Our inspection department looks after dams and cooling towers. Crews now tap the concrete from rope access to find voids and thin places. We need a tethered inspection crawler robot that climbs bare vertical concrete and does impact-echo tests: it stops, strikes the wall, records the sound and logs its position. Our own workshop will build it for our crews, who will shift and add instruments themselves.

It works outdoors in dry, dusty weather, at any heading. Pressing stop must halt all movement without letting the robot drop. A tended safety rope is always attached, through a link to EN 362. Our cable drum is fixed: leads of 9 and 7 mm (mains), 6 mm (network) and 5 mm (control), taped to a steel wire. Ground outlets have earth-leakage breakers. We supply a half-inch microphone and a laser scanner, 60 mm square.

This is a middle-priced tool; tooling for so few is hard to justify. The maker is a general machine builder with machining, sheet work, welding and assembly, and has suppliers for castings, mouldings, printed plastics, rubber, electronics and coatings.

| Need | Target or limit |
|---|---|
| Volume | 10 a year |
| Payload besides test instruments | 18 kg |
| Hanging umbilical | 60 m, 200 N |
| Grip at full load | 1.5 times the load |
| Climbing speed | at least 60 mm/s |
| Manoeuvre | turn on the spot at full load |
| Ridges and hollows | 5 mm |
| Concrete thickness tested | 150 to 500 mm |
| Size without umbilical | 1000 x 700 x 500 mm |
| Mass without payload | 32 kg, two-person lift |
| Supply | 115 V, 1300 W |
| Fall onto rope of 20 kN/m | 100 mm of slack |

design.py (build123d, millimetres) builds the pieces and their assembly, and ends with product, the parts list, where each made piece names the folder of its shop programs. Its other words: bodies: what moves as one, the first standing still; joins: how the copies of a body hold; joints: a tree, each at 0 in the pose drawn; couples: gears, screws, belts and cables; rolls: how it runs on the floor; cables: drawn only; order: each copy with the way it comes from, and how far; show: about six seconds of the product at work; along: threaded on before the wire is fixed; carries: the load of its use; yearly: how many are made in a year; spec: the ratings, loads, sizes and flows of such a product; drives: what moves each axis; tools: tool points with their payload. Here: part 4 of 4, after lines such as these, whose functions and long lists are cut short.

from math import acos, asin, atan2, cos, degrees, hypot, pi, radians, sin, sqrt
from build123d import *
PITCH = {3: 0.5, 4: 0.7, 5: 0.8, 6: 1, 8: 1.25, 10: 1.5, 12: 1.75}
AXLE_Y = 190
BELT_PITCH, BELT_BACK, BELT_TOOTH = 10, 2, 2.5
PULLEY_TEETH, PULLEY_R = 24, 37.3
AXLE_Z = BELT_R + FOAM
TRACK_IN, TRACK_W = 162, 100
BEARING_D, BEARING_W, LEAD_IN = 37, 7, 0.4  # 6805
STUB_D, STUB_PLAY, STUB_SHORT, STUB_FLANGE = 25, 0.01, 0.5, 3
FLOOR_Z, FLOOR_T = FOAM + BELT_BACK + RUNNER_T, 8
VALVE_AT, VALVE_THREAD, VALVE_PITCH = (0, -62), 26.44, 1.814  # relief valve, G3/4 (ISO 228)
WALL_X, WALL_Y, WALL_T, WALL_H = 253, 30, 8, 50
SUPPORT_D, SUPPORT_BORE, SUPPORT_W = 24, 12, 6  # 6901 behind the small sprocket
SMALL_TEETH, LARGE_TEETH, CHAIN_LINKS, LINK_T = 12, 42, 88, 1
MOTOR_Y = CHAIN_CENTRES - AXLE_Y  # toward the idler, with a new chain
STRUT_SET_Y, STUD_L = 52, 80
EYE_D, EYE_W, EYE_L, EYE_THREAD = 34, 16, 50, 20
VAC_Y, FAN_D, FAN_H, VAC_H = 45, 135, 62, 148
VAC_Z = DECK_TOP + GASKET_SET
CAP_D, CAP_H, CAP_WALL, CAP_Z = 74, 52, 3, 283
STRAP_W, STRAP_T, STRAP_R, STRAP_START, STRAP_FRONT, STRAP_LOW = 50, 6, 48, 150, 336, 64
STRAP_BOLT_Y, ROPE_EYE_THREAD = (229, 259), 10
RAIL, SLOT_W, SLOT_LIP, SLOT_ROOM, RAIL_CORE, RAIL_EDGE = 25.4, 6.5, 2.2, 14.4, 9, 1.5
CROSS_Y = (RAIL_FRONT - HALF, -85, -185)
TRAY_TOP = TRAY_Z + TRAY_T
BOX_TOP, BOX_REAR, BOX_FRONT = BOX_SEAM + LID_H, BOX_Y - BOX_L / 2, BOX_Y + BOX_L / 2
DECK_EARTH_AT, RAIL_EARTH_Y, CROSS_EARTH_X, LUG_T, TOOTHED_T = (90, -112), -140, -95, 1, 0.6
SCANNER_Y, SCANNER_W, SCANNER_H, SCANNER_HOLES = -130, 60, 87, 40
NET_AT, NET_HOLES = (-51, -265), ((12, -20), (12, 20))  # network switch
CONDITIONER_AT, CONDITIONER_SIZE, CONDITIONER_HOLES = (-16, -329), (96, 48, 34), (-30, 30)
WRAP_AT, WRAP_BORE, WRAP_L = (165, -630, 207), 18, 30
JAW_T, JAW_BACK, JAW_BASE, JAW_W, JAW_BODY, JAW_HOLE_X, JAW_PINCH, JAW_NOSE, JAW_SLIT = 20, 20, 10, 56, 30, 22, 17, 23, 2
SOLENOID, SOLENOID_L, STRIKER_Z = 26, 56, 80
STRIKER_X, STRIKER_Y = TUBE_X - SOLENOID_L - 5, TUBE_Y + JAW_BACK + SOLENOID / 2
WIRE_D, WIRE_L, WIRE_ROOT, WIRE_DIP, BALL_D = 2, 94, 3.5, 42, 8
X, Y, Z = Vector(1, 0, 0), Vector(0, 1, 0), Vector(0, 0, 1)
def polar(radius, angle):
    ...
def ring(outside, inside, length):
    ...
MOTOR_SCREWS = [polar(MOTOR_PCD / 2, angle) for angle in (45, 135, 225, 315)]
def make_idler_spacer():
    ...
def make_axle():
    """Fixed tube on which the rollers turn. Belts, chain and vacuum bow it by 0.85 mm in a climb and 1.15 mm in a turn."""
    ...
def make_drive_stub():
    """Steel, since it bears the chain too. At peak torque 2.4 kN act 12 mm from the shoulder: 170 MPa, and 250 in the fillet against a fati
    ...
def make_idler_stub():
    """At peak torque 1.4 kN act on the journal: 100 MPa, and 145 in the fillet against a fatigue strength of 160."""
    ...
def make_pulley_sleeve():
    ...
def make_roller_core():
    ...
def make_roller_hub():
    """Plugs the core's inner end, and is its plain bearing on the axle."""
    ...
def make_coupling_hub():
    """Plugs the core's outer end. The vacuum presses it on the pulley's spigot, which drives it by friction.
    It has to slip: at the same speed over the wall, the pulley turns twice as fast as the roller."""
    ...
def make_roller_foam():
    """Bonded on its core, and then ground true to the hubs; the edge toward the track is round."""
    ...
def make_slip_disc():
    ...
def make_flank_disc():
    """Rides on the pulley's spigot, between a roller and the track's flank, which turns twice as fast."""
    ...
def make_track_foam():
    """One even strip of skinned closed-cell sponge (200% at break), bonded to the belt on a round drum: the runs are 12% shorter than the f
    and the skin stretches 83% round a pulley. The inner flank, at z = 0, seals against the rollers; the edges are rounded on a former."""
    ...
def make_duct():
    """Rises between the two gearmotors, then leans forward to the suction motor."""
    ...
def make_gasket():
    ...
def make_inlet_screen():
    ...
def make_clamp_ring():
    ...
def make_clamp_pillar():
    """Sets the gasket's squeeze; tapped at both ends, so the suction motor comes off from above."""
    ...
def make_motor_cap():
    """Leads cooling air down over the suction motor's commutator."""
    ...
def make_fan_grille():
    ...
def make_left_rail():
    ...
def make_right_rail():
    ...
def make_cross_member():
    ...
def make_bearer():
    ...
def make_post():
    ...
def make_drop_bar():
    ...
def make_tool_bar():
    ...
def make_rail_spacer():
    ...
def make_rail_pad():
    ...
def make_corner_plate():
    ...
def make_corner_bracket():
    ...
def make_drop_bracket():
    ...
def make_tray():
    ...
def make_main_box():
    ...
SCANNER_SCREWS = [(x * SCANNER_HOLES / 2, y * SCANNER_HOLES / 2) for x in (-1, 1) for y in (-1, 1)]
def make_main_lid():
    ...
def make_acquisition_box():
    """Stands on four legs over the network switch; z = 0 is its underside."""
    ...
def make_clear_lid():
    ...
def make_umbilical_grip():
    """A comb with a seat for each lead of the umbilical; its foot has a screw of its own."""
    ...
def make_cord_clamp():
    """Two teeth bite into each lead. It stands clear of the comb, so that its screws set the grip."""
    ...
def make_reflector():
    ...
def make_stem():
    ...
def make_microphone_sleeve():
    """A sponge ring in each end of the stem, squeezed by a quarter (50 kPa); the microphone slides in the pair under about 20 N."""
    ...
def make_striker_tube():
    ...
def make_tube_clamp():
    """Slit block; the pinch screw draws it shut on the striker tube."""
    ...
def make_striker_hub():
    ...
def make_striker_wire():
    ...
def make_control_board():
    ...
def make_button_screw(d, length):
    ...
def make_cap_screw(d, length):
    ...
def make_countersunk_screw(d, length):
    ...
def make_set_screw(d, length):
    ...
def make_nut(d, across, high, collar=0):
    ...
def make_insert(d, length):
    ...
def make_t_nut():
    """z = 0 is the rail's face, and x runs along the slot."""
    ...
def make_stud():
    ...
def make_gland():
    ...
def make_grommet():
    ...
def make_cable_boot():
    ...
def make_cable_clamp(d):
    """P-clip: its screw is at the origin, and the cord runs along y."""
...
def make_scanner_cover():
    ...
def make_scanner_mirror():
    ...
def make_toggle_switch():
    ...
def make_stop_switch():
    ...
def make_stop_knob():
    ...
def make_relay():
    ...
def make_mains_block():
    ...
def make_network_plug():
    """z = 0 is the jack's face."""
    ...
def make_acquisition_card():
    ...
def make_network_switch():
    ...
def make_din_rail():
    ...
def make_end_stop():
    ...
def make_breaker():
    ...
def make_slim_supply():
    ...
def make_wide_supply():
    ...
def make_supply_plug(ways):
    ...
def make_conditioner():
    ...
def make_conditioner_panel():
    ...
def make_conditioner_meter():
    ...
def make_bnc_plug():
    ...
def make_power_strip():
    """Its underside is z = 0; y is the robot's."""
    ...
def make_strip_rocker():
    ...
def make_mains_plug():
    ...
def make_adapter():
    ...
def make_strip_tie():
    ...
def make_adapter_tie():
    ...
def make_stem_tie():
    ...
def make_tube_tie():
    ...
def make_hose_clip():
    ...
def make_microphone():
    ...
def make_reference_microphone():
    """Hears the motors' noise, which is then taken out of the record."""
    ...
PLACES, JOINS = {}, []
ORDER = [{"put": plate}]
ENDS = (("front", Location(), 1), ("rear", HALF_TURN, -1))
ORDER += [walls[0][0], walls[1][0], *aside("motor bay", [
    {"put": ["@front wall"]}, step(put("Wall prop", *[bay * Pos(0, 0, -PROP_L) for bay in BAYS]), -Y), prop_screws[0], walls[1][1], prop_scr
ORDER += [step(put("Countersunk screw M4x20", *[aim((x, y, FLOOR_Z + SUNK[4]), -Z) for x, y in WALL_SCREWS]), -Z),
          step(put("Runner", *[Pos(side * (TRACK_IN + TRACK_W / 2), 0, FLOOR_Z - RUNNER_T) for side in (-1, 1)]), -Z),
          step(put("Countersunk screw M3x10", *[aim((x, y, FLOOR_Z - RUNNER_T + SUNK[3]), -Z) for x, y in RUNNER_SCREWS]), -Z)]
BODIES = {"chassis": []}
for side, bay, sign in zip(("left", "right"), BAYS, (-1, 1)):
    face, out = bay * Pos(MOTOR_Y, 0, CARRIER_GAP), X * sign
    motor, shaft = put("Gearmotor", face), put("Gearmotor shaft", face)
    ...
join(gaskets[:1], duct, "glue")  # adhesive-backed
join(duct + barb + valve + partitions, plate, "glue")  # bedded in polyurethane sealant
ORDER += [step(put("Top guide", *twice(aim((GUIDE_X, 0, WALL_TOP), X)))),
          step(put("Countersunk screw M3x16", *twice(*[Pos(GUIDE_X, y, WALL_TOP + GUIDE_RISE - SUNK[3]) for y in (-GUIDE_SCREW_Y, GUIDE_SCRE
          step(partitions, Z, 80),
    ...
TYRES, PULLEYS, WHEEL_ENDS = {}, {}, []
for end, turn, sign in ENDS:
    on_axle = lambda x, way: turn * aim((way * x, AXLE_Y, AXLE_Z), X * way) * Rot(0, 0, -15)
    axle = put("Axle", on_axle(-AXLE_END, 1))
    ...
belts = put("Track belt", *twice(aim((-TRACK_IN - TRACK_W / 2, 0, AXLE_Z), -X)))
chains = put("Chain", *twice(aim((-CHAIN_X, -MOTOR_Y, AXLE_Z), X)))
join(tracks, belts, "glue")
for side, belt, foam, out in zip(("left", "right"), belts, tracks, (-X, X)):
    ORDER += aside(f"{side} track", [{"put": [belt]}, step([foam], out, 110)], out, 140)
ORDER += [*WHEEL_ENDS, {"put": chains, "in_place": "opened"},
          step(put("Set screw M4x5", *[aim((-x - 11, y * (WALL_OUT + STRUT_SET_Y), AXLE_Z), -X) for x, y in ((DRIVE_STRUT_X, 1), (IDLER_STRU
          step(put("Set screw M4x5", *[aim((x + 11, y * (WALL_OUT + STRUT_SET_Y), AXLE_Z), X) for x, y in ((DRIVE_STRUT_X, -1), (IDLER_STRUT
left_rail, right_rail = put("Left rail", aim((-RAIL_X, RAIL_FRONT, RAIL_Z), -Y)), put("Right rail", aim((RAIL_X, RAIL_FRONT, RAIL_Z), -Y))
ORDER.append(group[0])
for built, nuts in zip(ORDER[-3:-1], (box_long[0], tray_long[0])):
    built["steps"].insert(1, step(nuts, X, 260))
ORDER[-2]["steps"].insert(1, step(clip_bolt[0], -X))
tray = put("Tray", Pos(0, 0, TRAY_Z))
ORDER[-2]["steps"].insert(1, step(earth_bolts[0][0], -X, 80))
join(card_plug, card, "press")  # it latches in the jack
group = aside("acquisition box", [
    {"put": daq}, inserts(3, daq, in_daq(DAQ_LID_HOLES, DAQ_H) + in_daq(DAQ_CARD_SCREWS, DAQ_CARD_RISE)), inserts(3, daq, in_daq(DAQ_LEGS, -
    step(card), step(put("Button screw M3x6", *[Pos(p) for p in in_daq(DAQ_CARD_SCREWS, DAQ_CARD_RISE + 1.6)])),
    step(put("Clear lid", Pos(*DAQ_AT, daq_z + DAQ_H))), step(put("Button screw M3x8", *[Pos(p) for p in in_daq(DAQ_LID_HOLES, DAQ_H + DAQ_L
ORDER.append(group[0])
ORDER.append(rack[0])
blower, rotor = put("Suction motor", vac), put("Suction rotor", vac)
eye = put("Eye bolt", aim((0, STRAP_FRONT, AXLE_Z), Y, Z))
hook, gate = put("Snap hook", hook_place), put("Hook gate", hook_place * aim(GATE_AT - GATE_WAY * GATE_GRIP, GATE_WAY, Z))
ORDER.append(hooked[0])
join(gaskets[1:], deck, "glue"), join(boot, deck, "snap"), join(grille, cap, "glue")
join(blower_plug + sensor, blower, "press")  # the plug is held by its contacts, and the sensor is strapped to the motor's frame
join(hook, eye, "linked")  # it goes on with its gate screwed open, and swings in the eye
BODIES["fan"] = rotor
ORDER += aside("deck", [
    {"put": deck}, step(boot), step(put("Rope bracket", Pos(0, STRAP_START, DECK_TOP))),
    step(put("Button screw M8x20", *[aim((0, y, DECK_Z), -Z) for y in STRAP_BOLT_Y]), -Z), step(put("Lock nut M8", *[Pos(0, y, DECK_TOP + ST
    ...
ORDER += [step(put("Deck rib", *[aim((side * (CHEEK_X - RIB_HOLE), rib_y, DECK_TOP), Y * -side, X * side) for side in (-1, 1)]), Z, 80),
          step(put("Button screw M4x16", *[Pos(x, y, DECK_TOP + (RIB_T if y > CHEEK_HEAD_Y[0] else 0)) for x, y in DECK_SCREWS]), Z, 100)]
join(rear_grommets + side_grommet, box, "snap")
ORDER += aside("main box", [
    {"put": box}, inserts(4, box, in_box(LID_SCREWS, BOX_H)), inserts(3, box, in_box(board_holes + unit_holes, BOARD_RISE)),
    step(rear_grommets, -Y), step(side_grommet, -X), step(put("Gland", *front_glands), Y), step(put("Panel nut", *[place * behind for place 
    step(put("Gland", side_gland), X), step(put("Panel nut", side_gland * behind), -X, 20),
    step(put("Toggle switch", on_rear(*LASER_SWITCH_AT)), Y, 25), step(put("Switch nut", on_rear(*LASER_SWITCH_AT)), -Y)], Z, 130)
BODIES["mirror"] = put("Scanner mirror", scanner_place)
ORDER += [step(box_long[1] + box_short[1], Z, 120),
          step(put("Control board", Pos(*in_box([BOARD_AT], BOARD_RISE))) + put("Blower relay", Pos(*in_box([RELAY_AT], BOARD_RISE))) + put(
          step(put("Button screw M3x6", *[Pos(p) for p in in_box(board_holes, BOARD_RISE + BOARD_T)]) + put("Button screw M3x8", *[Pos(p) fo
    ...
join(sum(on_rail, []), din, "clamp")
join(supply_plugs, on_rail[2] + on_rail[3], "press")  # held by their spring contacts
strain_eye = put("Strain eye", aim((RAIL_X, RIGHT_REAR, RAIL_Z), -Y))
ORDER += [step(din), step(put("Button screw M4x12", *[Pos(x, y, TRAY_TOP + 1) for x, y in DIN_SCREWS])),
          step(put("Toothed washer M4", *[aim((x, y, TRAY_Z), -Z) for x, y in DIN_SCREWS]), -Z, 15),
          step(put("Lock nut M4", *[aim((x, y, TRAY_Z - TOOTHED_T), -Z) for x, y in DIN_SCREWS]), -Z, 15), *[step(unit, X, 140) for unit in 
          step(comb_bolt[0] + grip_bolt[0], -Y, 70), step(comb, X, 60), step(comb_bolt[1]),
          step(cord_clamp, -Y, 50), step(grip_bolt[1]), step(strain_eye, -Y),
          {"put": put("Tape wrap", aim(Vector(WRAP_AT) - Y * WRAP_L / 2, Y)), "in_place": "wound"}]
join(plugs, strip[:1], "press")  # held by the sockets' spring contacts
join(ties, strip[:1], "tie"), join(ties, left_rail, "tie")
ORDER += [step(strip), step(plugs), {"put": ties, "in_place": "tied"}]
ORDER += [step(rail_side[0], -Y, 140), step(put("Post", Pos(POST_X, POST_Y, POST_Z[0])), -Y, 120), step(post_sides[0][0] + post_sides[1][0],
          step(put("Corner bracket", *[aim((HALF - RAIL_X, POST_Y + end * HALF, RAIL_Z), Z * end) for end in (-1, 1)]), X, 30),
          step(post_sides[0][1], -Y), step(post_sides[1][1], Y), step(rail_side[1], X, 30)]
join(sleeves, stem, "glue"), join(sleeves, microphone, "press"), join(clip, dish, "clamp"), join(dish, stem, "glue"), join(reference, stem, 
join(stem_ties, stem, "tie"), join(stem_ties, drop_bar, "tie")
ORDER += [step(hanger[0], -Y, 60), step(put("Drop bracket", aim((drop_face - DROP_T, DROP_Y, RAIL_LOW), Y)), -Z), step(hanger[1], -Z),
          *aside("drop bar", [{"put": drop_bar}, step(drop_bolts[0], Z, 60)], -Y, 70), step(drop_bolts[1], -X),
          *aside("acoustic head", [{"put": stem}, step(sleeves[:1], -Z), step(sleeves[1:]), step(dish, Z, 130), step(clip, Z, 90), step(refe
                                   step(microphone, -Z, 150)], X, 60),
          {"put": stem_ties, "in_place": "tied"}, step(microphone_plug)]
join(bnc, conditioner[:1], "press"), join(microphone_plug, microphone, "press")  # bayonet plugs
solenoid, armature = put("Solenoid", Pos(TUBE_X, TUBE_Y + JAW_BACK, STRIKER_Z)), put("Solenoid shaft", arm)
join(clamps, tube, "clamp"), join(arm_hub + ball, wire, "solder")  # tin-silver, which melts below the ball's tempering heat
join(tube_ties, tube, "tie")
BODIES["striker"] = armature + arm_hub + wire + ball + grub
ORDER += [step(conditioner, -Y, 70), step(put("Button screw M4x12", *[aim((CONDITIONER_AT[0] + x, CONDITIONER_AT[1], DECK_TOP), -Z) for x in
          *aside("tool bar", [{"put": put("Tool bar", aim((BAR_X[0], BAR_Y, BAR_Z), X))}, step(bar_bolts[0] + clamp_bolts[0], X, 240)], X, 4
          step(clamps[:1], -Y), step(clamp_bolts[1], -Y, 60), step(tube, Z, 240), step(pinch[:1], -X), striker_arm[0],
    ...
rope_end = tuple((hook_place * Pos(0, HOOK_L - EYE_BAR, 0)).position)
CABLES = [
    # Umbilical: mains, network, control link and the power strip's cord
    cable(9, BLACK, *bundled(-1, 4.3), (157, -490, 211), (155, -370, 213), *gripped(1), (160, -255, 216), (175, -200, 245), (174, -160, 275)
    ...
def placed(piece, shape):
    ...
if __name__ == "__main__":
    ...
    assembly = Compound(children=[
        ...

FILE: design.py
        *placed("Idler spacer", make_idler_spacer()),  # Idler spacer
        *placed("Axle", make_axle()),  # Axle
        *placed("Drive stub", make_drive_stub()),  # Drive stub
        *placed("Idler stub", make_idler_stub()),  # Idler stub
        *placed("Pulley sleeve", make_pulley_sleeve()),  # Pulley sleeve
        *placed("Roller core", make_roller_core()),  # Roller core
        *placed("Roller hub", make_roller_hub()),  # Roller hub
        *placed("Coupling hub", make_coupling_hub()),  # Coupling hub
        *placed("Roller foam", make_roller_foam()),  # Roller foam
        *placed("Slip disc", make_slip_disc()),  # Slip disc
        *placed("Flank disc", make_flank_disc()),  # Flank disc
        *placed("Track foam", make_track_foam()),  # Track foam
        *placed("Duct", make_duct()),  # Duct
        *placed("Gasket", make_gasket()),  # Gasket
        *placed("Inlet screen", make_inlet_screen()),  # Inlet screen
        *placed("Clamp ring", make_clamp_ring()),  # Clamp ring
        *placed("Clamp pillar", make_clamp_pillar()),  # Clamp pillar
        *placed("Motor cap", make_motor_cap()),  # Motor cap
        *placed("Fan grille", make_fan_grille()),  # Fan grille
        *placed("Left rail", make_left_rail()),  # Left rail
        *placed("Right rail", make_right_rail()),  # Right rail
        *placed("Cross member", make_cross_member()),  # Cross member
        *placed("Bearer", make_bearer()),  # Bearer
        *placed("Post", make_post()),  # Post
        *placed("Drop bar", make_drop_bar()),  # Drop bar
        *placed("Tool bar", make_tool_bar()),  # Tool bar
        *placed("Rail spacer", make_rail_spacer()),  # Rail spacer
        *placed("Rail pad", make_rail_pad()),  # Rail pad
        *placed("Corner plate", make_corner_plate()),  # Corner plate
        *placed("Corner bracket", make_corner_bracket()),  # Corner bracket
        *placed("Drop bracket", make_drop_bracket()),  # Drop bracket
        *placed("Tray", make_tray()),  # Tray
        *placed("Main box", make_main_box()),  # Main box
        *placed("Main lid", make_main_lid()),  # Main lid
        *placed("Acquisition box", make_acquisition_box()),  # Acquisition box
        *placed("Clear lid", make_clear_lid()),  # Clear lid
        *placed("Umbilical grip", make_umbilical_grip()),  # Umbilical grip
        *placed("Cord clamp", make_cord_clamp()),  # Cord clamp
        *placed("Reflector", make_reflector()),  # Reflector
        *placed("Stem", make_stem()),  # Stem
        *placed("Microphone sleeve", make_microphone_sleeve()),  # Microphone sleeve
        *placed("Striker tube", make_striker_tube()),  # Striker tube
        *placed("Tube clamp", make_tube_clamp()),  # Tube clamp
        *placed("Striker hub", make_striker_hub()),  # Striker hub
        *placed("Striker wire", make_striker_wire()),  # Striker wire
        *placed("Control board", make_control_board()),  # Control board
        *placed("Gearmotor", make_gearmotor()),  # Gearmotor
        *placed("Gearmotor shaft", make_gearmotor_shaft()),  # Gearmotor shaft
        *placed("Key", make_key()),  # Key
        *placed("Support outer ring", ring(SUPPORT_D, 16.4, SUPPORT_W)),  # Support outer ring
        *placed("Support inner ring", ring(15.8, SUPPORT_BORE, SUPPORT_W)),  # Support inner ring
        *placed("Small sprocket", make_small_sprocket()),  # Small sprocket
        *placed("Chain", make_chain()),  # Chain
        *placed("Track belt", make_belt()),  # Track belt
        *placed("Bearing outer ring", ring(BEARING_D, 29.4, BEARING_W)),  # Bearing outer ring
        *placed("Bearing inner ring", ring(28.8, STUB_D, BEARING_W)),  # Bearing inner ring
        *placed("Rod end", make_rod_end()),  # Rod end
        *placed("Tension stud", make_stud()),  # Tension stud
        *placed("Tension nut", make_nut(12, 18, 10.8, 3.6)),  # Tension nut
        *placed("Washer M4", ring(12, 4.3, 1)),  # Washer M4
        *placed("Washer M5", ring(10, 5.3, 1)),  # Washer M5
        *placed("Washer M6", ring(18, 6.4, 1.6)),  # Washer M6
        *placed("Suction motor", make_suction_motor()),  # Suction motor
        *placed("Suction rotor", make_suction_rotor()),  # Suction rotor
        *placed("Blower plug", make_blower_plug()),  # Blower plug
        *placed("Vacuum sensor", make_vacuum_sensor()),  # Vacuum sensor
        *placed("Hose barb", make_hose_barb()),  # Hose barb
        *placed("Relief valve", make_relief_valve()),  # Relief valve
        *placed("Cable boot", make_cable_boot()),  # Cable boot
        *placed("Eye bolt", make_eye_bolt()),  # Eye bolt
        *placed("Strain eye", make_strain_eye()),  # Strain eye
        *placed("Snap hook", make_snap_hook()),  # Snap hook
        *placed("Scanner", make_scanner()),  # Scanner
        *placed("Scanner frame", make_scanner_frame()),  # Scanner frame
        *placed("Scanner cover", make_scanner_cover()),  # Scanner cover
        *placed("Scanner mirror", make_scanner_mirror()),  # Scanner mirror
        *placed("Stop switch", make_stop_switch()),  # Stop switch
        *placed("Stop knob", make_stop_knob()),  # Stop knob
        *placed("Toggle switch", make_toggle_switch()),  # Toggle switch
        *placed("Gland", make_gland()),  # Gland
        *placed("Panel nut", make_nut(16, 20, 4)),  # Panel nut
        *placed("Grommet", make_grommet()),  # Grommet
        *placed("Cable clamp 6 mm", make_cable_clamp(6)),  # Cable clamp 6 mm
        *placed("Cable clamp 7 mm", make_cable_clamp(7)),  # Cable clamp 7 mm
        *placed("Earth lug", make_earth_lug()),  # Earth lug
        *placed("Toothed washer M4", ring(8, 4.3, TOOTHED_T)),  # Toothed washer M4
        *placed("Toothed washer M5", ring(10, 5.3, TOOTHED_T)),  # Toothed washer M5
        *placed("Blower relay", make_relay()),  # Blower relay
        *placed("Mains block", make_mains_block()),  # Mains block
        *placed("Acquisition card", make_acquisition_card()),  # Acquisition card
        *placed("Network plug", make_network_plug()),  # Network plug
        *placed("Network switch", make_network_switch()),  # Network switch
        *placed("DIN rail", make_din_rail()),  # DIN rail
        *placed("End stop", make_end_stop()),  # End stop
        *placed("Breaker", make_breaker()),  # Breaker
        *placed("Supply 12 V", make_slim_supply()),  # Supply 12 V
        *placed("Supply 24 V", make_wide_supply()),  # Supply 24 V
        *placed("Supply plug 3-way", make_supply_plug(3)),  # Supply plug 3-way
        *placed("Supply plug 6-way", make_supply_plug(6)),  # Supply plug 6-way
        *placed("Power strip", make_power_strip()),  # Power strip
        *placed("Strip rocker", make_strip_rocker()),  # Strip rocker
        *placed("Mains plug", make_mains_plug()),  # Mains plug
        *placed("Adapter", make_adapter()),  # Adapter
        *placed("Strip tie", make_strip_tie()),  # Strip tie
        *placed("Adapter tie", make_adapter_tie()),  # Adapter tie
        *placed("Stem tie", make_stem_tie()),  # Stem tie
        *placed("Tube tie", make_tube_tie()),  # Tube tie
        *placed("Tape wrap", ring(WRAP_BORE + 2, WRAP_BORE, WRAP_L)),  # Tape wrap
        *placed("Conditioner", make_conditioner()),  # Conditioner
        *placed("Conditioner panel", make_conditioner_panel()),  # Conditioner panel
        *placed("Conditioner meter", make_conditioner_meter()),  # Conditioner meter
        *placed("BNC plug", make_bnc_plug()),  # BNC plug
        *placed("Microphone", make_microphone()),  # Microphone
        *placed("Reference microphone", make_reference_microphone()),  # Reference microphone
        *placed("Hose clip", make_hose_clip()),  # Hose clip
        *placed("Solenoid", make_solenoid()),  # Solenoid
        *placed("Solenoid shaft", make_solenoid_shaft()),  # Solenoid shaft
        *placed("Striker ball", make_striker_ball()),  # Striker ball
        *placed("T-nut", make_t_nut()),  # T-nut
        *placed("Insert M3", make_insert(3, 6)),  # Insert M3
        *placed("Insert M4", make_insert(4, 8)),  # Insert M4
        *placed("Lock nut M4", make_nut(4, 7, 3.2, 1.8)),  # Lock nut M4
        *placed("Lock nut M5", make_nut(5, 8, 4.7, 1.5)),  # Lock nut M5
        *placed("Lock nut M8", make_nut(8, 13, 6.8, 2.4)),  # Lock nut M8
        *placed("Lock nut M10", make_nut(10, 16, 8.4, 3)),  # Lock nut M10
        *placed("Hook gate", make_hook_gate()),  # Hook gate
        *placed("Switch nut", make_nut(6, 8, 2)),  # Switch nut
        *placed("Button screw M3x6", make_button_screw(3, 6)),  # Button screw M3x6
        *placed("Button screw M3x8", make_button_screw(3, 8)),  # Button screw M3x8
        *placed("Button screw M4x10", make_button_screw(4, 10)),  # Button screw M4x10
        *placed("Button screw M4x12", make_button_screw(4, 12)),  # Button screw M4x12
        *placed("Button screw M4x14", make_button_screw(4, 14)),  # Button screw M4x14
        *placed("Button screw M4x16", make_button_screw(4, 16)),  # Button screw M4x16
        *placed("Button screw M5x8", make_button_screw(5, 8)),  # Button screw M5x8
        *placed("Button screw M5x10", make_button_screw(5, 10)),  # Button screw M5x10
        *placed("Button screw M5x12", make_button_screw(5, 12)),  # Button screw M5x12
        *placed("Button screw M5x14", make_button_screw(5, 14)),  # Button screw M5x14
        *placed("Button screw M5x16", make_button_screw(5, 16)),  # Button screw M5x16
        *placed("Button screw M5x25", make_button_screw(5, 25)),  # Button screw M5x25
        *placed("Button screw M5x30", make_button_screw(5, 30)),  # Button screw M5x30
        *placed("Button screw M5x35", make_button_screw(5, 35)),  # Button screw M5x35
        *placed("Button screw M5x40", make_button_screw(5, 40)),  # Button screw M5x40
        *placed("Button screw M6x12", make_button_screw(6, 12)),  # Button screw M6x12
        *placed("Button screw M6x20", make_button_screw(6, 20)),  # Button screw M6x20
        *placed("Button screw M8x20", make_button_screw(8, 20)),  # Button screw M8x20
        *placed("Cap screw M4x12", make_cap_screw(4, 12)),  # Cap screw M4x12
        *placed("Cap screw M4x14", make_cap_screw(4, 14)),  # Cap screw M4x14
        *placed("Cap screw M4x16", make_cap_screw(4, 16)),  # Cap screw M4x16
        *placed("Cap screw M4x55", make_cap_screw(4, 55)),  # Cap screw M4x55
        *placed("Cap screw M5x16", make_cap_screw(5, 16)),  # Cap screw M5x16
        *placed("Cap screw M5x30", make_cap_screw(5, 30)),  # Cap screw M5x30
        *placed("Countersunk screw M3x10", make_countersunk_screw(3, 10)),  # Countersunk screw M3x10
        *placed("Countersunk screw M3x16", make_countersunk_screw(3, 16)),  # Countersunk screw M3x16
        *placed("Countersunk screw M4x10", make_countersunk_screw(4, 10)),  # Countersunk screw M4x10
        *placed("Countersunk screw M4x16", make_countersunk_screw(4, 16)),  # Countersunk screw M4x16
        *placed("Countersunk screw M4x20", make_countersunk_screw(4, 20)),  # Countersunk screw M4x20
        *placed("Set screw M3x6", make_set_screw(3, 6)),  # Set screw M3x6
        *placed("Set screw M4x5", make_set_screw(4, 5)),  # Set screw M4x5
    ])


def thread(d, start, end, male=False, pitch=None):
    return {"male": male, "d": d, "pitch": pitch or PITCH[d], "from": list(start), "to": list(end)}


def hinge(name, body, at, axis, **more):
    return {"name": name, "type": "hinge", "on": "chassis", "moves": body, "at": list(at), "axis": list(axis), **more}


GEARMOTOR = "planetary gear motor 24 V 150 W, 113:1, 61 rpm, 14 N m at 6 A, with encoder and power-off brake"
BLOWER = "two-stage bypass vacuum motor 115 V 1000 W, 20 kPa sealed, 12 l/s at 16 kPa"
SCANNER = "scanning laser rangefinder 12 V 8 W, 270 degrees, 30 m, with its mirror motor"
HOOK = "pear quick link 7 mm, EN 362 class Q, with screw gate, working load 5 kN, breaking load 25 kN"
STRIKER = "rotary solenoid 24 V 12 W with return spring and rubber stop"
STOP = "latching stop button switch, 16 mm, two poles, normally closed, 24 V 15 A"
STRIP = "power strip 115 V 15 A with switch and breaker"
CONDITIONER = "battery-powered two-channel microphone signal conditioner with meter"

# At the pulley: gearmotor x 42/12 x 0.95 for the chain; 17.5 rpm move the belt 70 mm a second.
CHAIN_GAIN = 0.95 * LARGE_TEETH / SMALL_TEETH
MOTOR_LIMIT = 13  # N m at the drivers' 5.5 A, which the gearmotor bears for good; the chain then pulls 1060 N of the 1070 N that it is allowed
TRACK_DRIVE = {"rated": int(MOTOR_LIMIT * CHAIN_GAIN), "peak": int(MOTOR_LIMIT * CHAIN_GAIN), "speed": 105, "brake": True}
STRIKE = round(degrees(asin((STRIKER_Z - BALL_D / 2) / WIRE_L)) - WIRE_DIP)  # the ball meets the wall
# Full load on a vertical wall is 650 N: robot with rack 270, payload 180, umbilical 200. It peels with 120 N m.
# The relief valve keeps the chamber between 15 and 16 kPa; 15 kPa over 324 x 380 mm press with 1.85 kN. The braked tracks bear three quarters of that,
# and at a friction of 0.8 hold 1.1 kN: 1.7 times the full load, and 2.4 times robot and umbilical.
# At full load the upper roller stays squeezed by 3.2 mm with 77 N, the lower one by 9.7 mm. Each half drags 0.8 N m at its lip and inner hub;
# its coupling gives 1.1 N m (110 N at a friction of 0.3), and the wall has 2.4 N m more to set its pace.
# The umbilical hangs on the right, so that belt pulls most. Climbing at 16 kPa: weight 400, runner 150 at a friction of 0.2, seals, couplings and flexing foam 130 N,
# which is 26 N m. A turn on the spot at the worst heading adds 40 N of weight and 355 N of skidding: 41 N m.
FALL = 2400  # N: the full load falls 100 mm onto a tended rope of 20 kN/m. Link and eye are rated above the 4.3 kN of a fall of 500 mm
STRIDE = 140


def test_point(count):
    """The crawler climbs one stride, stops, and strikes twice."""
    pulley = count * STRIDE * 360 / (PULLEY_TEETH * BELT_PITCH)
    climb = {"roll": count * STRIDE, "left track": pulley, "right track": pulley, "suction fan": 720 + 2160 * count, "scan": 360 + 1080 * count}
    return [{"move": climb, "seconds": 2}, *[{"move": {"strike": way * STRIKE}, "seconds": 0.18} for way in (1, -1, 1, -1)]]


product = {
    "name": "Vacuum wall crawler with impact-echo rack",
    "yearly": 10,
    "pieces": {
        "Chamber plate": {"folder": "chamber_plate", "material": "aluminium 6061-T6", "finish": "aluminium"},
        "Runner": {"folder": "runner", "material": "HDPE", "finish": "#8c8c8c plastic"},
        "Cross wall": {"folder": "cross_wall", "material": "aluminium 6061-T6", "finish": "#2c2c2e paint"},
        "Cheek": {"folder": "cheek", "material": "aluminium 6061-T6", "finish": "#2c2c2e paint"},
        "Motor block": {"folder": "motor_block", "material": "aluminium 6061-T6", "finish": "aluminium"},
        "Motor carrier": {"folder": "motor_carrier", "material": "aluminium 6061-T6", "finish": "aluminium"},
        "Wall prop": {"folder": "wall_prop", "material": "aluminium 6061-T6", "finish": "aluminium"},
        "Top guide": {"folder": "top_guide", "material": "acetal (POM)", "finish": "#77797c plastic"},
        "Drive strut": {"folder": "drive_strut", "material": "aluminium 6061-T6", "finish": "#3c3e42 paint"},
        "Idler strut": {"folder": "idler_strut", "material": "aluminium 6061-T6", "finish": "#3c3e42 paint"},
        "Partition": {"folder": "partition", "material": "aluminium 5052-H32", "finish": "dark grey paint"},
        "Deck": {"folder": "deck", "material": "aluminium 7075-T6", "finish": "#8e8f92 paint"},
        "Rope bracket": {"folder": "rope_bracket", "material": "wear steel 450 HB", "finish": "#8e8f92 paint"},
        "Tail bracket": {"folder": "tail_bracket", "material": "aluminium 5052-H32", "finish": "#222224 paint"},
        "Deck rib": {"folder": "deck_rib", "material": "aluminium 6061-T6", "finish": "#8e8f92 paint"},
        "Pulley": {"folder": "pulley", "material": "PA12", "finish": "#2a2a2a plastic"},
        "Pulley hub": {"folder": "pulley_hub", "material": "aluminium 6061-T6", "finish": "aluminium"},
        "Idler disc": {"folder": "idler_disc", "material": "aluminium 6061-T6", "finish": "aluminium"},
        "Drive disc": {"folder": "drive_disc", "material": "aluminium 6061-T6", "finish": "aluminium"},
        "Large sprocket": {"folder": "large_sprocket", "material": "aluminium 7075-T6", "finish": "aluminium"},
        "Drive spacer": {"folder": "drive_spacer", "material": "aluminium 6061-T6", "finish": "aluminium"},
        "Idler spacer": {"folder": "idler_spacer", "material": "aluminium 6061-T6", "finish": "aluminium"},
        "Axle": {"folder": "axle", "material": "aluminium 6061-T6", "finish": "aluminium"},
        "Drive stub": {"folder": "drive_stub", "material": "alloy steel 42CrMo4", "finish": "zinc steel"},
        "Idler stub": {"folder": "idler_stub", "material": "aluminium 7075-T6", "finish": "aluminium"},
        "Pulley sleeve": {"folder": "pulley_sleeve", "material": "aluminium 6061-T6", "finish": "aluminium"},
        "Roller core": {"folder": "roller_core", "material": "aluminium 6061-T6", "finish": "aluminium"},
        "Roller hub": {"folder": "roller_hub", "material": "acetal (POM)", "finish": "black plastic"},
        "Coupling hub": {"folder": "coupling_hub", "material": "aluminium 6061-T6", "finish": "aluminium"},
        "Roller foam": {"folder": "roller_foam", "material": "foam", "finish": "#3c3c3b rubber"},
        "Slip disc": {"folder": "slip_disc", "material": "PTFE", "finish": "white plastic"},
        "Flank disc": {"folder": "flank_disc", "material": "PTFE", "finish": "black plastic"},
        "Track foam": {"folder": "track_foam", "material": "foam", "finish": "#484745 rubber"},
        "Duct": {"folder": "duct", "material": "PA12", "finish": "#2a2a2a plastic"},
        "Gasket": {"folder": "gasket", "material": "foam", "finish": "black rubber"},
        "Inlet screen": {"folder": "inlet_screen", "material": "stainless steel 304", "finish": "stainless steel"},
        "Clamp ring": {"folder": "clamp_ring", "material": "aluminium 6061-T6", "finish": "aluminium"},
        "Clamp pillar": {"folder": "clamp_pillar", "material": "aluminium 6061-T6", "finish": "aluminium"},
        "Motor cap": {"folder": "motor_cap", "material": "PA12", "finish": "#38383a plastic"},
        "Fan grille": {"folder": "fan_grille", "material": "stainless steel 304", "finish": "stainless steel"},
        "Left rail": {"folder": "left_rail", "material": "aluminium 6063-T6", "finish": "aluminium"},
        "Right rail": {"folder": "right_rail", "material": "aluminium 6063-T6", "finish": "aluminium"},
        "Cross member": {"folder": "cross_member", "material": "aluminium 6063-T6", "finish": "aluminium"},
        "Bearer": {"folder": "bearer", "material": "aluminium 6063-T6", "finish": "aluminium"},
        "Post": {"folder": "post", "material": "aluminium 6063-T6", "finish": "aluminium"},
        "Drop bar": {"folder": "drop_bar", "material": "aluminium 6063-T6", "finish": "aluminium"},
        "Tool bar": {"folder": "tool_bar", "material": "aluminium 6063-T6", "finish": "aluminium"},
        "Rail spacer": {"folder": "rail_spacer", "material": "acetal (POM)", "finish": "#333335 plastic"},
        "Rail pad": {"folder": "rail_pad", "material": "acetal (POM)", "finish": "#333335 plastic"},
        "Corner plate": {"folder": "corner_plate", "material": "aluminium 6061-T6", "finish": "aluminium"},
        "Corner bracket": {"folder": "corner_bracket", "material": "aluminium 6063-T6", "finish": "aluminium"},
        "Drop bracket": {"folder": "drop_bracket", "material": "aluminium 6061-T6", "finish": "aluminium"},
        "Tray": {"folder": "tray", "material": "aluminium 6061-T6", "finish": "aluminium"},
        "Main box": {"folder": "main_box", "material": "PA12", "finish": "#e4e4e2 plastic"},
        "Main lid": {"folder": "main_lid", "material": "PA12", "finish": "#e4e4e2 plastic"},
        "Acquisition box": {"folder": "acquisition_box", "material": "PA12", "finish": "#1e1f24 plastic"},
        "Clear lid": {"folder": "clear_lid", "material": "acrylic", "finish": "clear"},
        "Umbilical grip": {"folder": "umbilical_grip", "material": "PA12", "finish": "#a8482a plastic"},
        "Cord clamp": {"folder": "cord_clamp", "material": "PA12", "finish": "#2a2a2a plastic"},
        "Reflector": {"folder": "reflector", "material": "aluminium 1050-H14", "finish": "polished aluminium"},
        "Stem": {"folder": "stem", "material": "brass C260", "finish": "brass"},
        "Microphone sleeve": {"folder": "microphone_sleeve", "material": "foam", "finish": "black rubber"},
        "Striker tube": {"folder": "striker_tube", "material": "aluminium 6061-T6", "finish": "#4d4e30 paint"},
        "Tube clamp": {"folder": "tube_clamp", "material": "aluminium 6061-T6", "finish": "aluminium"},
        "Striker hub": {"folder": "striker_hub", "material": "brass C360", "finish": "brass"},
        "Striker wire": {"folder": "striker_wire", "material": "stainless spring steel 301", "finish": "stainless steel"},
        "Control board": {"folder": "control_board", "material": "FR4", "finish": "green plastic"},
        "Gearmotor": {"bought": GEARMOTOR, "finish": "blackened steel", "grams": 1130, "threads": [thread(4, (x, y, 0), (x, y, -10)) for x, y in MOTOR_SCREWS]},
        "Gearmotor shaft": {"bought": GEARMOTOR, "finish": "steel", "grams": 35, "threads": [thread(4, (0, 0, SHAFT_END), (0, 0, SHAFT_END - 10))]},
        "Key": {"bought": "parallel key DIN 6885 B 3 x 3 x 10", "finish": "steel", "material": "steel C45", "grams": 0.7},
        "Support outer ring": {"bought": "BEARING 6901"},
        "Support inner ring": {"bought": "BEARING 6901"},
        "Small sprocket": {"bought": "sprocket ANSI 25, 12 teeth, 10 mm bore with keyway", "finish": "blackened steel", "material": "steel C45", "grams": 20},
        "Chain": {"bought": "heavy roller chain ANSI 25H, 88 links with a press-fit connecting link", "finish": "blackened steel", "grams": 90},
        "Track belt": {"bought": "endless toothed belt 100 T10/1000, corded polyurethane with toothless edge lanes, nylon fabric on lanes and teeth", "finish": "black rubber", "material": "TPU", "grams": 420},
        "Bearing outer ring": {"bought": "BEARING 6805"},
        "Bearing inner ring": {"bought": "BEARING 6805"},
        "Rod end": {"bought": "polymer rod end with stainless steel ball, 12 mm bore, M12 female, 3.6 kN", "finish": "#303236 plastic", "material": "PA6-GF30", "grams": 48,
                    "threads": [thread(12, (0, -EYE_L, 0), (0, EYE_THREAD + 2 - EYE_L, 0))]},
        "Tension stud": {"bought": f"ROD M12x{STUD_L} 8.8"},
        "Tension nut": {"bought": "ISO7040 M12", "finish": "brass"},
        "Washer M4": {"bought": "large washer DIN 9021 for M4", "finish": "stainless steel", "material": "stainless steel 304", "grams": 1},
        "Washer M5": {"bought": "ISO7089 M5", "finish": "stainless steel"},
        "Washer M6": {"bought": "large washer DIN 9021 for M6", "finish": "stainless steel", "material": "stainless steel 304", "grams": 3},
        "Suction motor": {"bought": BLOWER, "finish": "zinc steel", "grams": 1350, "threads": [thread(3, (0, side * (CAP_D / 2 - CAP_WALL), CAP_SEAT + 8), (0, side * (CAP_D / 2 - 10), CAP_SEAT + 8)) for side in (-1, 1)]},
        "Suction rotor": {"bought": BLOWER, "finish": "blackened steel", "grams": 550},
        "Blower plug": {"bought": "keyed terminal plug, 3-way, 250 V 16 A", "finish": "#3f9c74 plastic", "grams": 8},
        "Vacuum sensor": {"bought": "pressure sensor 0 to -50 kPa, 5 V, with hose barb", "finish": "stainless steel", "grams": 45},
        "Hose barb": {"bought": "hose barb M5 for 3 mm hose", "finish": "brass", "material": "brass C360", "grams": 3, "threads": [thread(5, (0, 0, 0), (0, 0, -6), male=True)]},
        "Relief valve": {"bought": "vacuum relief valve G3/4, opens at 15 kPa, passes 12 l/s at 16 kPa", "finish": "aluminium", "grams": 70,
                         "threads": [thread(VALVE_THREAD, (0, 0, 0), (0, 0, -FLOOR_T), male=True, pitch=VALVE_PITCH)]},
        "Cable boot": {"bought": "sleeve grommet for a 28 mm hole", "finish": "#66686c rubber", "material": "rubber EPDM", "grams": 18},
        "Eye bolt": {"bought": "lifting eye bolt M10 x 20, grade 8, zinc-flake coated, working load 10 kN", "finish": "zinc steel", "material": "alloy steel 42CrMo4", "grams": 105,
                     "threads": [thread(ROPE_EYE_THREAD, (0, 0, 0), (0, 0, -EYE_SHANK), male=True)]},
        "Strain eye": {"bought": "eye bolt M6", "finish": "stainless steel", "material": "stainless steel 316", "grams": 22, "threads": [thread(6, (0, 0, 0), (0, 0, -13), male=True)]},
        "Snap hook": {"bought": HOOK, "finish": "stainless steel", "material": "stainless steel 316", "grams": 43,
                      "threads": [thread(HOOK_WIRE, GATE_AT + GATE_WAY * start, GATE_AT + GATE_WAY * (start + GATE_GRIP), male=True, pitch=1) for start in (-GATE_GRIP, HOOK_GAP)]},
        "Scanner": {"bought": SCANNER, "finish": "#222226 plastic", "grams": 300, "threads": [thread(3, (x, y, 0), (x, y, 7)) for x, y in SCANNER_SCREWS]},
        "Scanner frame": {"bought": SCANNER, "finish": "#e8621c plastic", "grams": 20},
        "Scanner cover": {"bought": SCANNER, "finish": "#3c4046 plastic", "grams": 30},
        "Scanner mirror": {"bought": SCANNER, "finish": "chrome", "grams": 20},
        "Stop switch": {"bought": STOP, "finish": "black plastic", "grams": 18, "threads": [thread(16, (0, 0, 0), (0, 0, -28), male=True, pitch=1.5)]},
        "Stop knob": {"bought": STOP, "finish": "#b8201c plastic", "grams": 2},
        "Toggle switch": {"bought": "two-pole toggle switch with locking lever, 30 V 3 A, 6 mm bush", "finish": "chrome", "grams": 5, "threads": [thread(6, (0, 0, -3), (0, 0, 5), male=True, pitch=0.75)]},
        "Gland": {"bought": "GLAND M16"},
        "Panel nut": {"bought": "gland lock nut M16 x 1.5", "finish": "black plastic", "material": "PA6", "grams": 2, "threads": [thread(16, (0, 0, 0), (0, 0, 4), pitch=1.5)]},
        "Grommet": {"bought": "grommet for a 12 mm hole", "finish": "black rubber", "material": "rubber EPDM", "grams": 1},
        "Cable clamp 6 mm": {"bought": "rubber-lined P-clip for a 6 mm cord", "finish": "zinc steel", "material": "steel DC01", "grams": 4},
        "Cable clamp 7 mm": {"bought": "rubber-lined P-clip for a 7 mm cord", "finish": "zinc steel", "material": "steel DC01", "grams": 4},
        "Earth lug": {"bought": "earth ring terminal M5, tinned", "finish": "zinc steel", "material": "copper", "grams": 1.5},
        "Toothed washer M4": {"bought": "toothed washer DIN 6798 A for M4", "finish": "stainless steel", "material": "stainless steel 304", "grams": 0.2},
        "Toothed washer M5": {"bought": "toothed washer DIN 6798 A for M5", "finish": "stainless steel", "material": "stainless steel 304", "grams": 0.3},
        "Blower relay": {"bought": "two-pole power relay, contacts 250 V 25 A, coil fed from its 115 V line, isolated dry-contact input", "finish": "black plastic", "grams": 120},
        "Mains block": {"bought": "fused terminal block, 3-way, with 12 A fuse", "finish": "white plastic", "grams": 25},
        "Acquisition card": {"bought": "Ethernet acquisition module, 4 channels, 16 bit, 100 kS/s, powered by its network lead, 2 W", "finish": "#2a3040 plastic", "grams": 60},
        "Network plug": {"bought": "RJ45 plug with boot", "finish": "#9a9a98 plastic", "grams": 3},
        "Network switch": {"bought": "network switch, 3 ports, one with power over Ethernet, 12 V 7 W", "finish": "black plastic", "grams": 160, "threads": [thread(3, (x, y, 0), (x, y, 7)) for x, y in NET_HOLES]},
        "DIN rail": {"bought": "top-hat rail EN 60715, 35 x 7.5, 132 long", "finish": "zinc steel", "material": "galvanised steel DX51D", "grams": 45},
        "End stop": {"bought": "end clip for top-hat rail", "finish": "#9a9a98 plastic", "material": "PA6", "grams": 6},
        "Breaker": {"bought": "circuit breaker, 2-pole, 6 A, with rail clip", "finish": "#d6d6d0 plastic", "grams": 220},
        "Supply 12 V": {"bought": "power supply 115 V to 12 V 30 W, with rail clip", "finish": "#cfcfcc paint", "grams": 240},
        "Supply 24 V": {"bought": "power supply 115 V to 24 V 240 W, 360 W peak, with rail clip", "finish": "#cfcfcc paint", "grams": 750},
        "Supply plug 3-way": {"bought": "keyed terminal plug, 3-way, 5 mm pitch", "finish": "#dcdcdc plastic", "grams": 5},
        "Supply plug 6-way": {"bought": "keyed terminal plug, 6-way, 5 mm pitch", "finish": "#3a3a40 plastic", "grams": 10},
        "Power strip": {"bought": STRIP, "finish": "#ecebe4 plastic", "grams": 340},
        "Strip rocker": {"bought": STRIP, "finish": "#d0485a plastic", "grams": 3},
        "Mains plug": {"bought": "moulded plug NEMA 5-15P", "finish": "black plastic", "grams": 30},
        "Adapter": {"bought": "plug-in adapter 115 V to 12 V 18 W", "finish": "#26272a plastic", "grams": 190},
        "Strip tie": {"bought": "cable tie 4.8 x 250", "finish": "#eeeee6 plastic", "material": "PA6", "grams": 2},
        "Adapter tie": {"bought": "cable tie 4.8 x 370", "finish": "#eeeee6 plastic", "material": "PA6", "grams": 2},
        "Stem tie": {"bought": "cable tie 3.6 x 200", "finish": "#eeeee6 plastic", "material": "PA6", "grams": 1},
        "Tube tie": {"bought": "cable tie 2.5 x 100", "finish": "#eeeee6 plastic", "material": "PA6", "grams": 0.3},
        "Tape wrap": {"bought": "self-fusing tape, 30 mm wide", "finish": "black rubber", "material": "rubber EPDM", "grams": 2},
        "Conditioner": {"bought": CONDITIONER, "finish": "#ddd6c6 plastic", "grams": 250, "threads": [thread(4, (x, 0, 0), (x, 0, 8)) for x in CONDITIONER_HOLES]},
        "Conditioner panel": {"bought": CONDITIONER, "finish": "#2f4a80 paint", "grams": 12},
        "Conditioner meter": {"bought": CONDITIONER, "finish": "#26272a plastic", "grams": 20},
        "BNC plug": {"bought": "BNC plug", "finish": "chrome", "grams": 10},
        "Microphone": {"bought": "half-inch condenser microphone with preamplifier, 4 Hz to 20 kHz", "finish": "stainless steel", "grams": 60},
        "Reference microphone": {"bought": "boxed electret microphone, 50 Hz to 16 kHz, with adhesive saddle", "finish": "black plastic", "grams": 15},
        "Hose clip": {"bought": "worm-drive hose clip 16 to 25 mm", "finish": "stainless steel", "material": "stainless steel 304", "grams": 9},
        "Solenoid": {"bought": STRIKER, "finish": "black paint", "grams": 170, "threads": [thread(5, (side * JAW_HOLE_X, 0, 0), (side * JAW_HOLE_X, 8, 0)) for side in (-1, 1)]},
        "Solenoid shaft": {"bought": STRIKER, "finish": "steel", "grams": 4},
        "Striker ball": {"bought": "drilled stainless ball, 8 mm", "finish": "stainless steel", "material": "stainless steel 420", "grams": 2},
        "T-nut": {"bought": "slide-in T-nut M5 for 6.5 mm slots", "finish": "zinc steel", "material": "mild steel S235", "grams": 4, "threads": [thread(5, (0, 0, -0.6), (0, 0, -SLOT_LIP - 3.4))]},
        "Insert M3": {"bought": "INSERT M3x6"},
        "Insert M4": {"bought": "INSERT M4x8"},
        "Lock nut M4": {"bought": "ISO10511 M4"},
        "Lock nut M5": {"bought": "ISO7040 M5"},
        "Lock nut M8": {"bought": "ISO7040 M8"},
        "Lock nut M10": {"bought": "ISO7040 M10"},
        "Hook gate": {"bought": HOOK, "finish": "brass", "material": "stainless steel 316", "grams": 10, "threads": [thread(HOOK_WIRE, (0, 0, 0), (0, 0, HOOK_GAP + 2 * GATE_GRIP), pitch=1)]},
        "Switch nut": {"bought": "switch nut M6 x 0.75", "finish": "chrome", "material": "brass C360", "grams": 0.4, "threads": [thread(6, (0, 0, 0), (0, 0, 2), pitch=0.75)]},
        "Button screw M3x6": {"bought": "ISO7380 M3x6", "finish": "stainless steel"},
        "Button screw M3x8": {"bought": "ISO7380 M3x8", "finish": "stainless steel"},
        "Button screw M4x10": {"bought": "ISO7380 M4x10", "finish": "stainless steel"},
        "Button screw M4x12": {"bought": "ISO7380 M4x12", "finish": "stainless steel"},
        "Button screw M4x14": {"bought": "ISO7380 M4x14", "finish": "stainless steel"},
        "Button screw M4x16": {"bought": "ISO7380 M4x16", "finish": "stainless steel"},
        "Button screw M5x8": {"bought": "ISO7380 M5x8", "finish": "stainless steel"},
        "Button screw M5x10": {"bought": "ISO7380 M5x10", "finish": "stainless steel"},
        "Button screw M5x12": {"bought": "ISO7380 M5x12", "finish": "stainless steel"},
        "Button screw M5x14": {"bought": "ISO7380 M5x14", "finish": "stainless steel"},
        "Button screw M5x16": {"bought": "ISO7380 M5x16", "finish": "stainless steel"},
        "Button screw M5x25": {"bought": "ISO7380 M5x25", "finish": "stainless steel"},
        "Button screw M5x30": {"bought": "ISO7380 M5x30", "finish": "stainless steel"},
        "Button screw M5x35": {"bought": "ISO7380 M5x35", "finish": "stainless steel"},
        "Button screw M5x40": {"bought": "ISO7380 M5x40", "finish": "stainless steel"},
        "Button screw M6x12": {"bought": "ISO7380 M6x12", "finish": "stainless steel"},

        "Button screw M6x20": {"bought": "ISO7380 M6x20", "finish": "stainless steel"},
        "Button screw M8x20": {"bought": "ISO7380 M8x20", "finish": "stainless steel"},
        "Cap screw M4x12": {"bought": "ISO4762 M4x12", "finish": "stainless steel"},
        "Cap screw M4x14": {"bought": "ISO4762 M4x14", "finish": "stainless steel"},
        "Cap screw M4x16": {"bought": "ISO4762 M4x16", "finish": "stainless steel"},
        "Cap screw M4x55": {"bought": "ISO4762 M4x55", "finish": "stainless steel"},
        "Cap screw M5x16": {"bought": "ISO4762 M5x16", "finish": "stainless steel"},
        "Cap screw M5x30": {"bought": "ISO4762 M5x30", "finish": "stainless steel"},
        "Countersunk screw M3x10": {"bought": "ISO10642 M3x10", "finish": "stainless steel"},
        "Countersunk screw M3x16": {"bought": "ISO10642 M3x16", "finish": "stainless steel"},
        "Countersunk screw M4x10": {"bought": "ISO10642 M4x10", "finish": "stainless steel"},
        "Countersunk screw M4x16": {"bought": "ISO10642 M4x16", "finish": "stainless steel"},
        "Countersunk screw M4x20": {"bought": "ISO10642 M4x20", "finish": "stainless steel"},
        "Set screw M3x6": {"bought": "ISO4026 M3x6", "finish": "stainless steel"},
        "Set screw M4x5": {"bought": "ISO4026 M4x5", "finish": "stainless steel"},
    },
    "bodies": BODIES,
    "joins": JOINS,
    "joints": [
        hinge("left track", "left front wheel", (-TRACK_IN, AXLE_Y, AXLE_Z), -X),
        hinge("right track", "right rear wheel", (TRACK_IN, -AXLE_Y, AXLE_Z), -X),
        hinge("left idler", "left rear wheel", (-TRACK_IN, -AXLE_Y, AXLE_Z), -X),
        hinge("right idler", "right front wheel", (TRACK_IN, AXLE_Y, AXLE_Z), -X),
        # Each roller half is driven from its pulley through the slipping coupling hub; the wall sets its speed, so it has no ratio among the couples
        *[hinge(f"{side} {end} roller", f"{side} {end} roller", (x * TRACK_IN / 2, y * AXLE_Y, AXLE_Z), -X) for side, x in (("left", -1), ("right", 1)) for end, _, y in ENDS],
        hinge("left motor", "left sprocket", (-WALL_X, -MOTOR_Y, AXLE_Z), -X),
        hinge("right motor", "right sprocket", (WALL_X, MOTOR_Y, AXLE_Z), -X),
        hinge("suction fan", "fan", (0, VAC_Y, VAC_Z), Z),
        hinge("scan", "mirror", (0, SCANNER_Y, BOX_TOP), Z),
        hinge("strike", "striker", (STRIKER_X, STRIKER_Y, STRIKER_Z), X, range=[-STRIKE, STRIKE]),
    ],
    "couples": [
        {"follows": "left motor", "drive": "left track", "between": ["Small sprocket-1", "Large sprocket-1"], "belt": chains[0]},
        {"follows": "right motor", "drive": "right track", "between": ["Small sprocket-2", "Large sprocket-2"], "belt": chains[1]},
        {"follows": "left idler", "drive": "left track", "between": [PULLEYS["left rear"], PULLEYS["left front"]], "belt": belts[0]},
        {"follows": "right idler", "drive": "right track", "between": [PULLEYS["right front"], PULLEYS["right rear"]], "belt": belts[1]},
    ],
    "drives": [
        {"joint": "left track", "by": ["Gearmotor-1", "Gearmotor shaft-1"], **TRACK_DRIVE},
        {"joint": "right track", "by": ["Gearmotor-2", "Gearmotor shaft-2"], **TRACK_DRIVE},
        {"joint": "suction fan", "by": blower + rotor, "rated": 0.3, "peak": 0.5, "speed": 120000},
        {"joint": "scan", "by": ["Scanner-1", "Scanner mirror-1"], "rated": 0.005, "peak": 0.01, "speed": 14400},
        {"joint": "strike", "by": solenoid + armature, "rated": 0.03, "peak": 0.06, "speed": 1000},
    ],
    "rolls": {"along": [0, 1, 0], "wheels": [[f"{wheel} roller", tyre] for wheel, tyre in TYRES.items()]},
    # The 18 kg come on top of rack and umbilical
    "tools": [{"on": tray[0], "at": [0, CROSS_Y[1], TRAY_TOP], "payload_kg": 18}],
    "carries": [{"on": left_rail + right_rail, "newtons": 180}],
    "cables": CABLES,
    "order": ORDER,
    "show": [
        {"move": {"strike": -STRIKE, "suction fan": 720, "scan": 360}, "seconds": 0.6},
        *test_point(1), *test_point(2),
    ],
    "spec": {"grams": 24000, "volts": 115, "watts": 1300,
             "loads": [{"on": eye[0], "newtons": FALL, "way": [0, 1, 0], "at": [0, STRAP_FRONT + EYE_RISE + EYE_RING, AXLE_Z]},
                       {"on": hook[0], "newtons": FALL, "way": [*polar(1, 90 + HOOK_SWING), 0], "at": list(rope_end)},
                       {"on": strain_eye[0], "newtons": 200, "way": [0, -1, 0]},  # 60 m of hanging umbilical with its carrier wire
                       {"on": "Umbilical grip-1", "newtons": 180, "way": [0, -1, 0]},  # a pull on the leads themselves
                       {"joint": "left track", "newton_metres": TRACK_DRIVE["peak"]}],
             "flows": [{"of": "air", "bar": 0.2, "in": [0, 0, FLOOR_Z + 1], "out": [0, VAC_Y, VAC_Z + 1]}]},
}
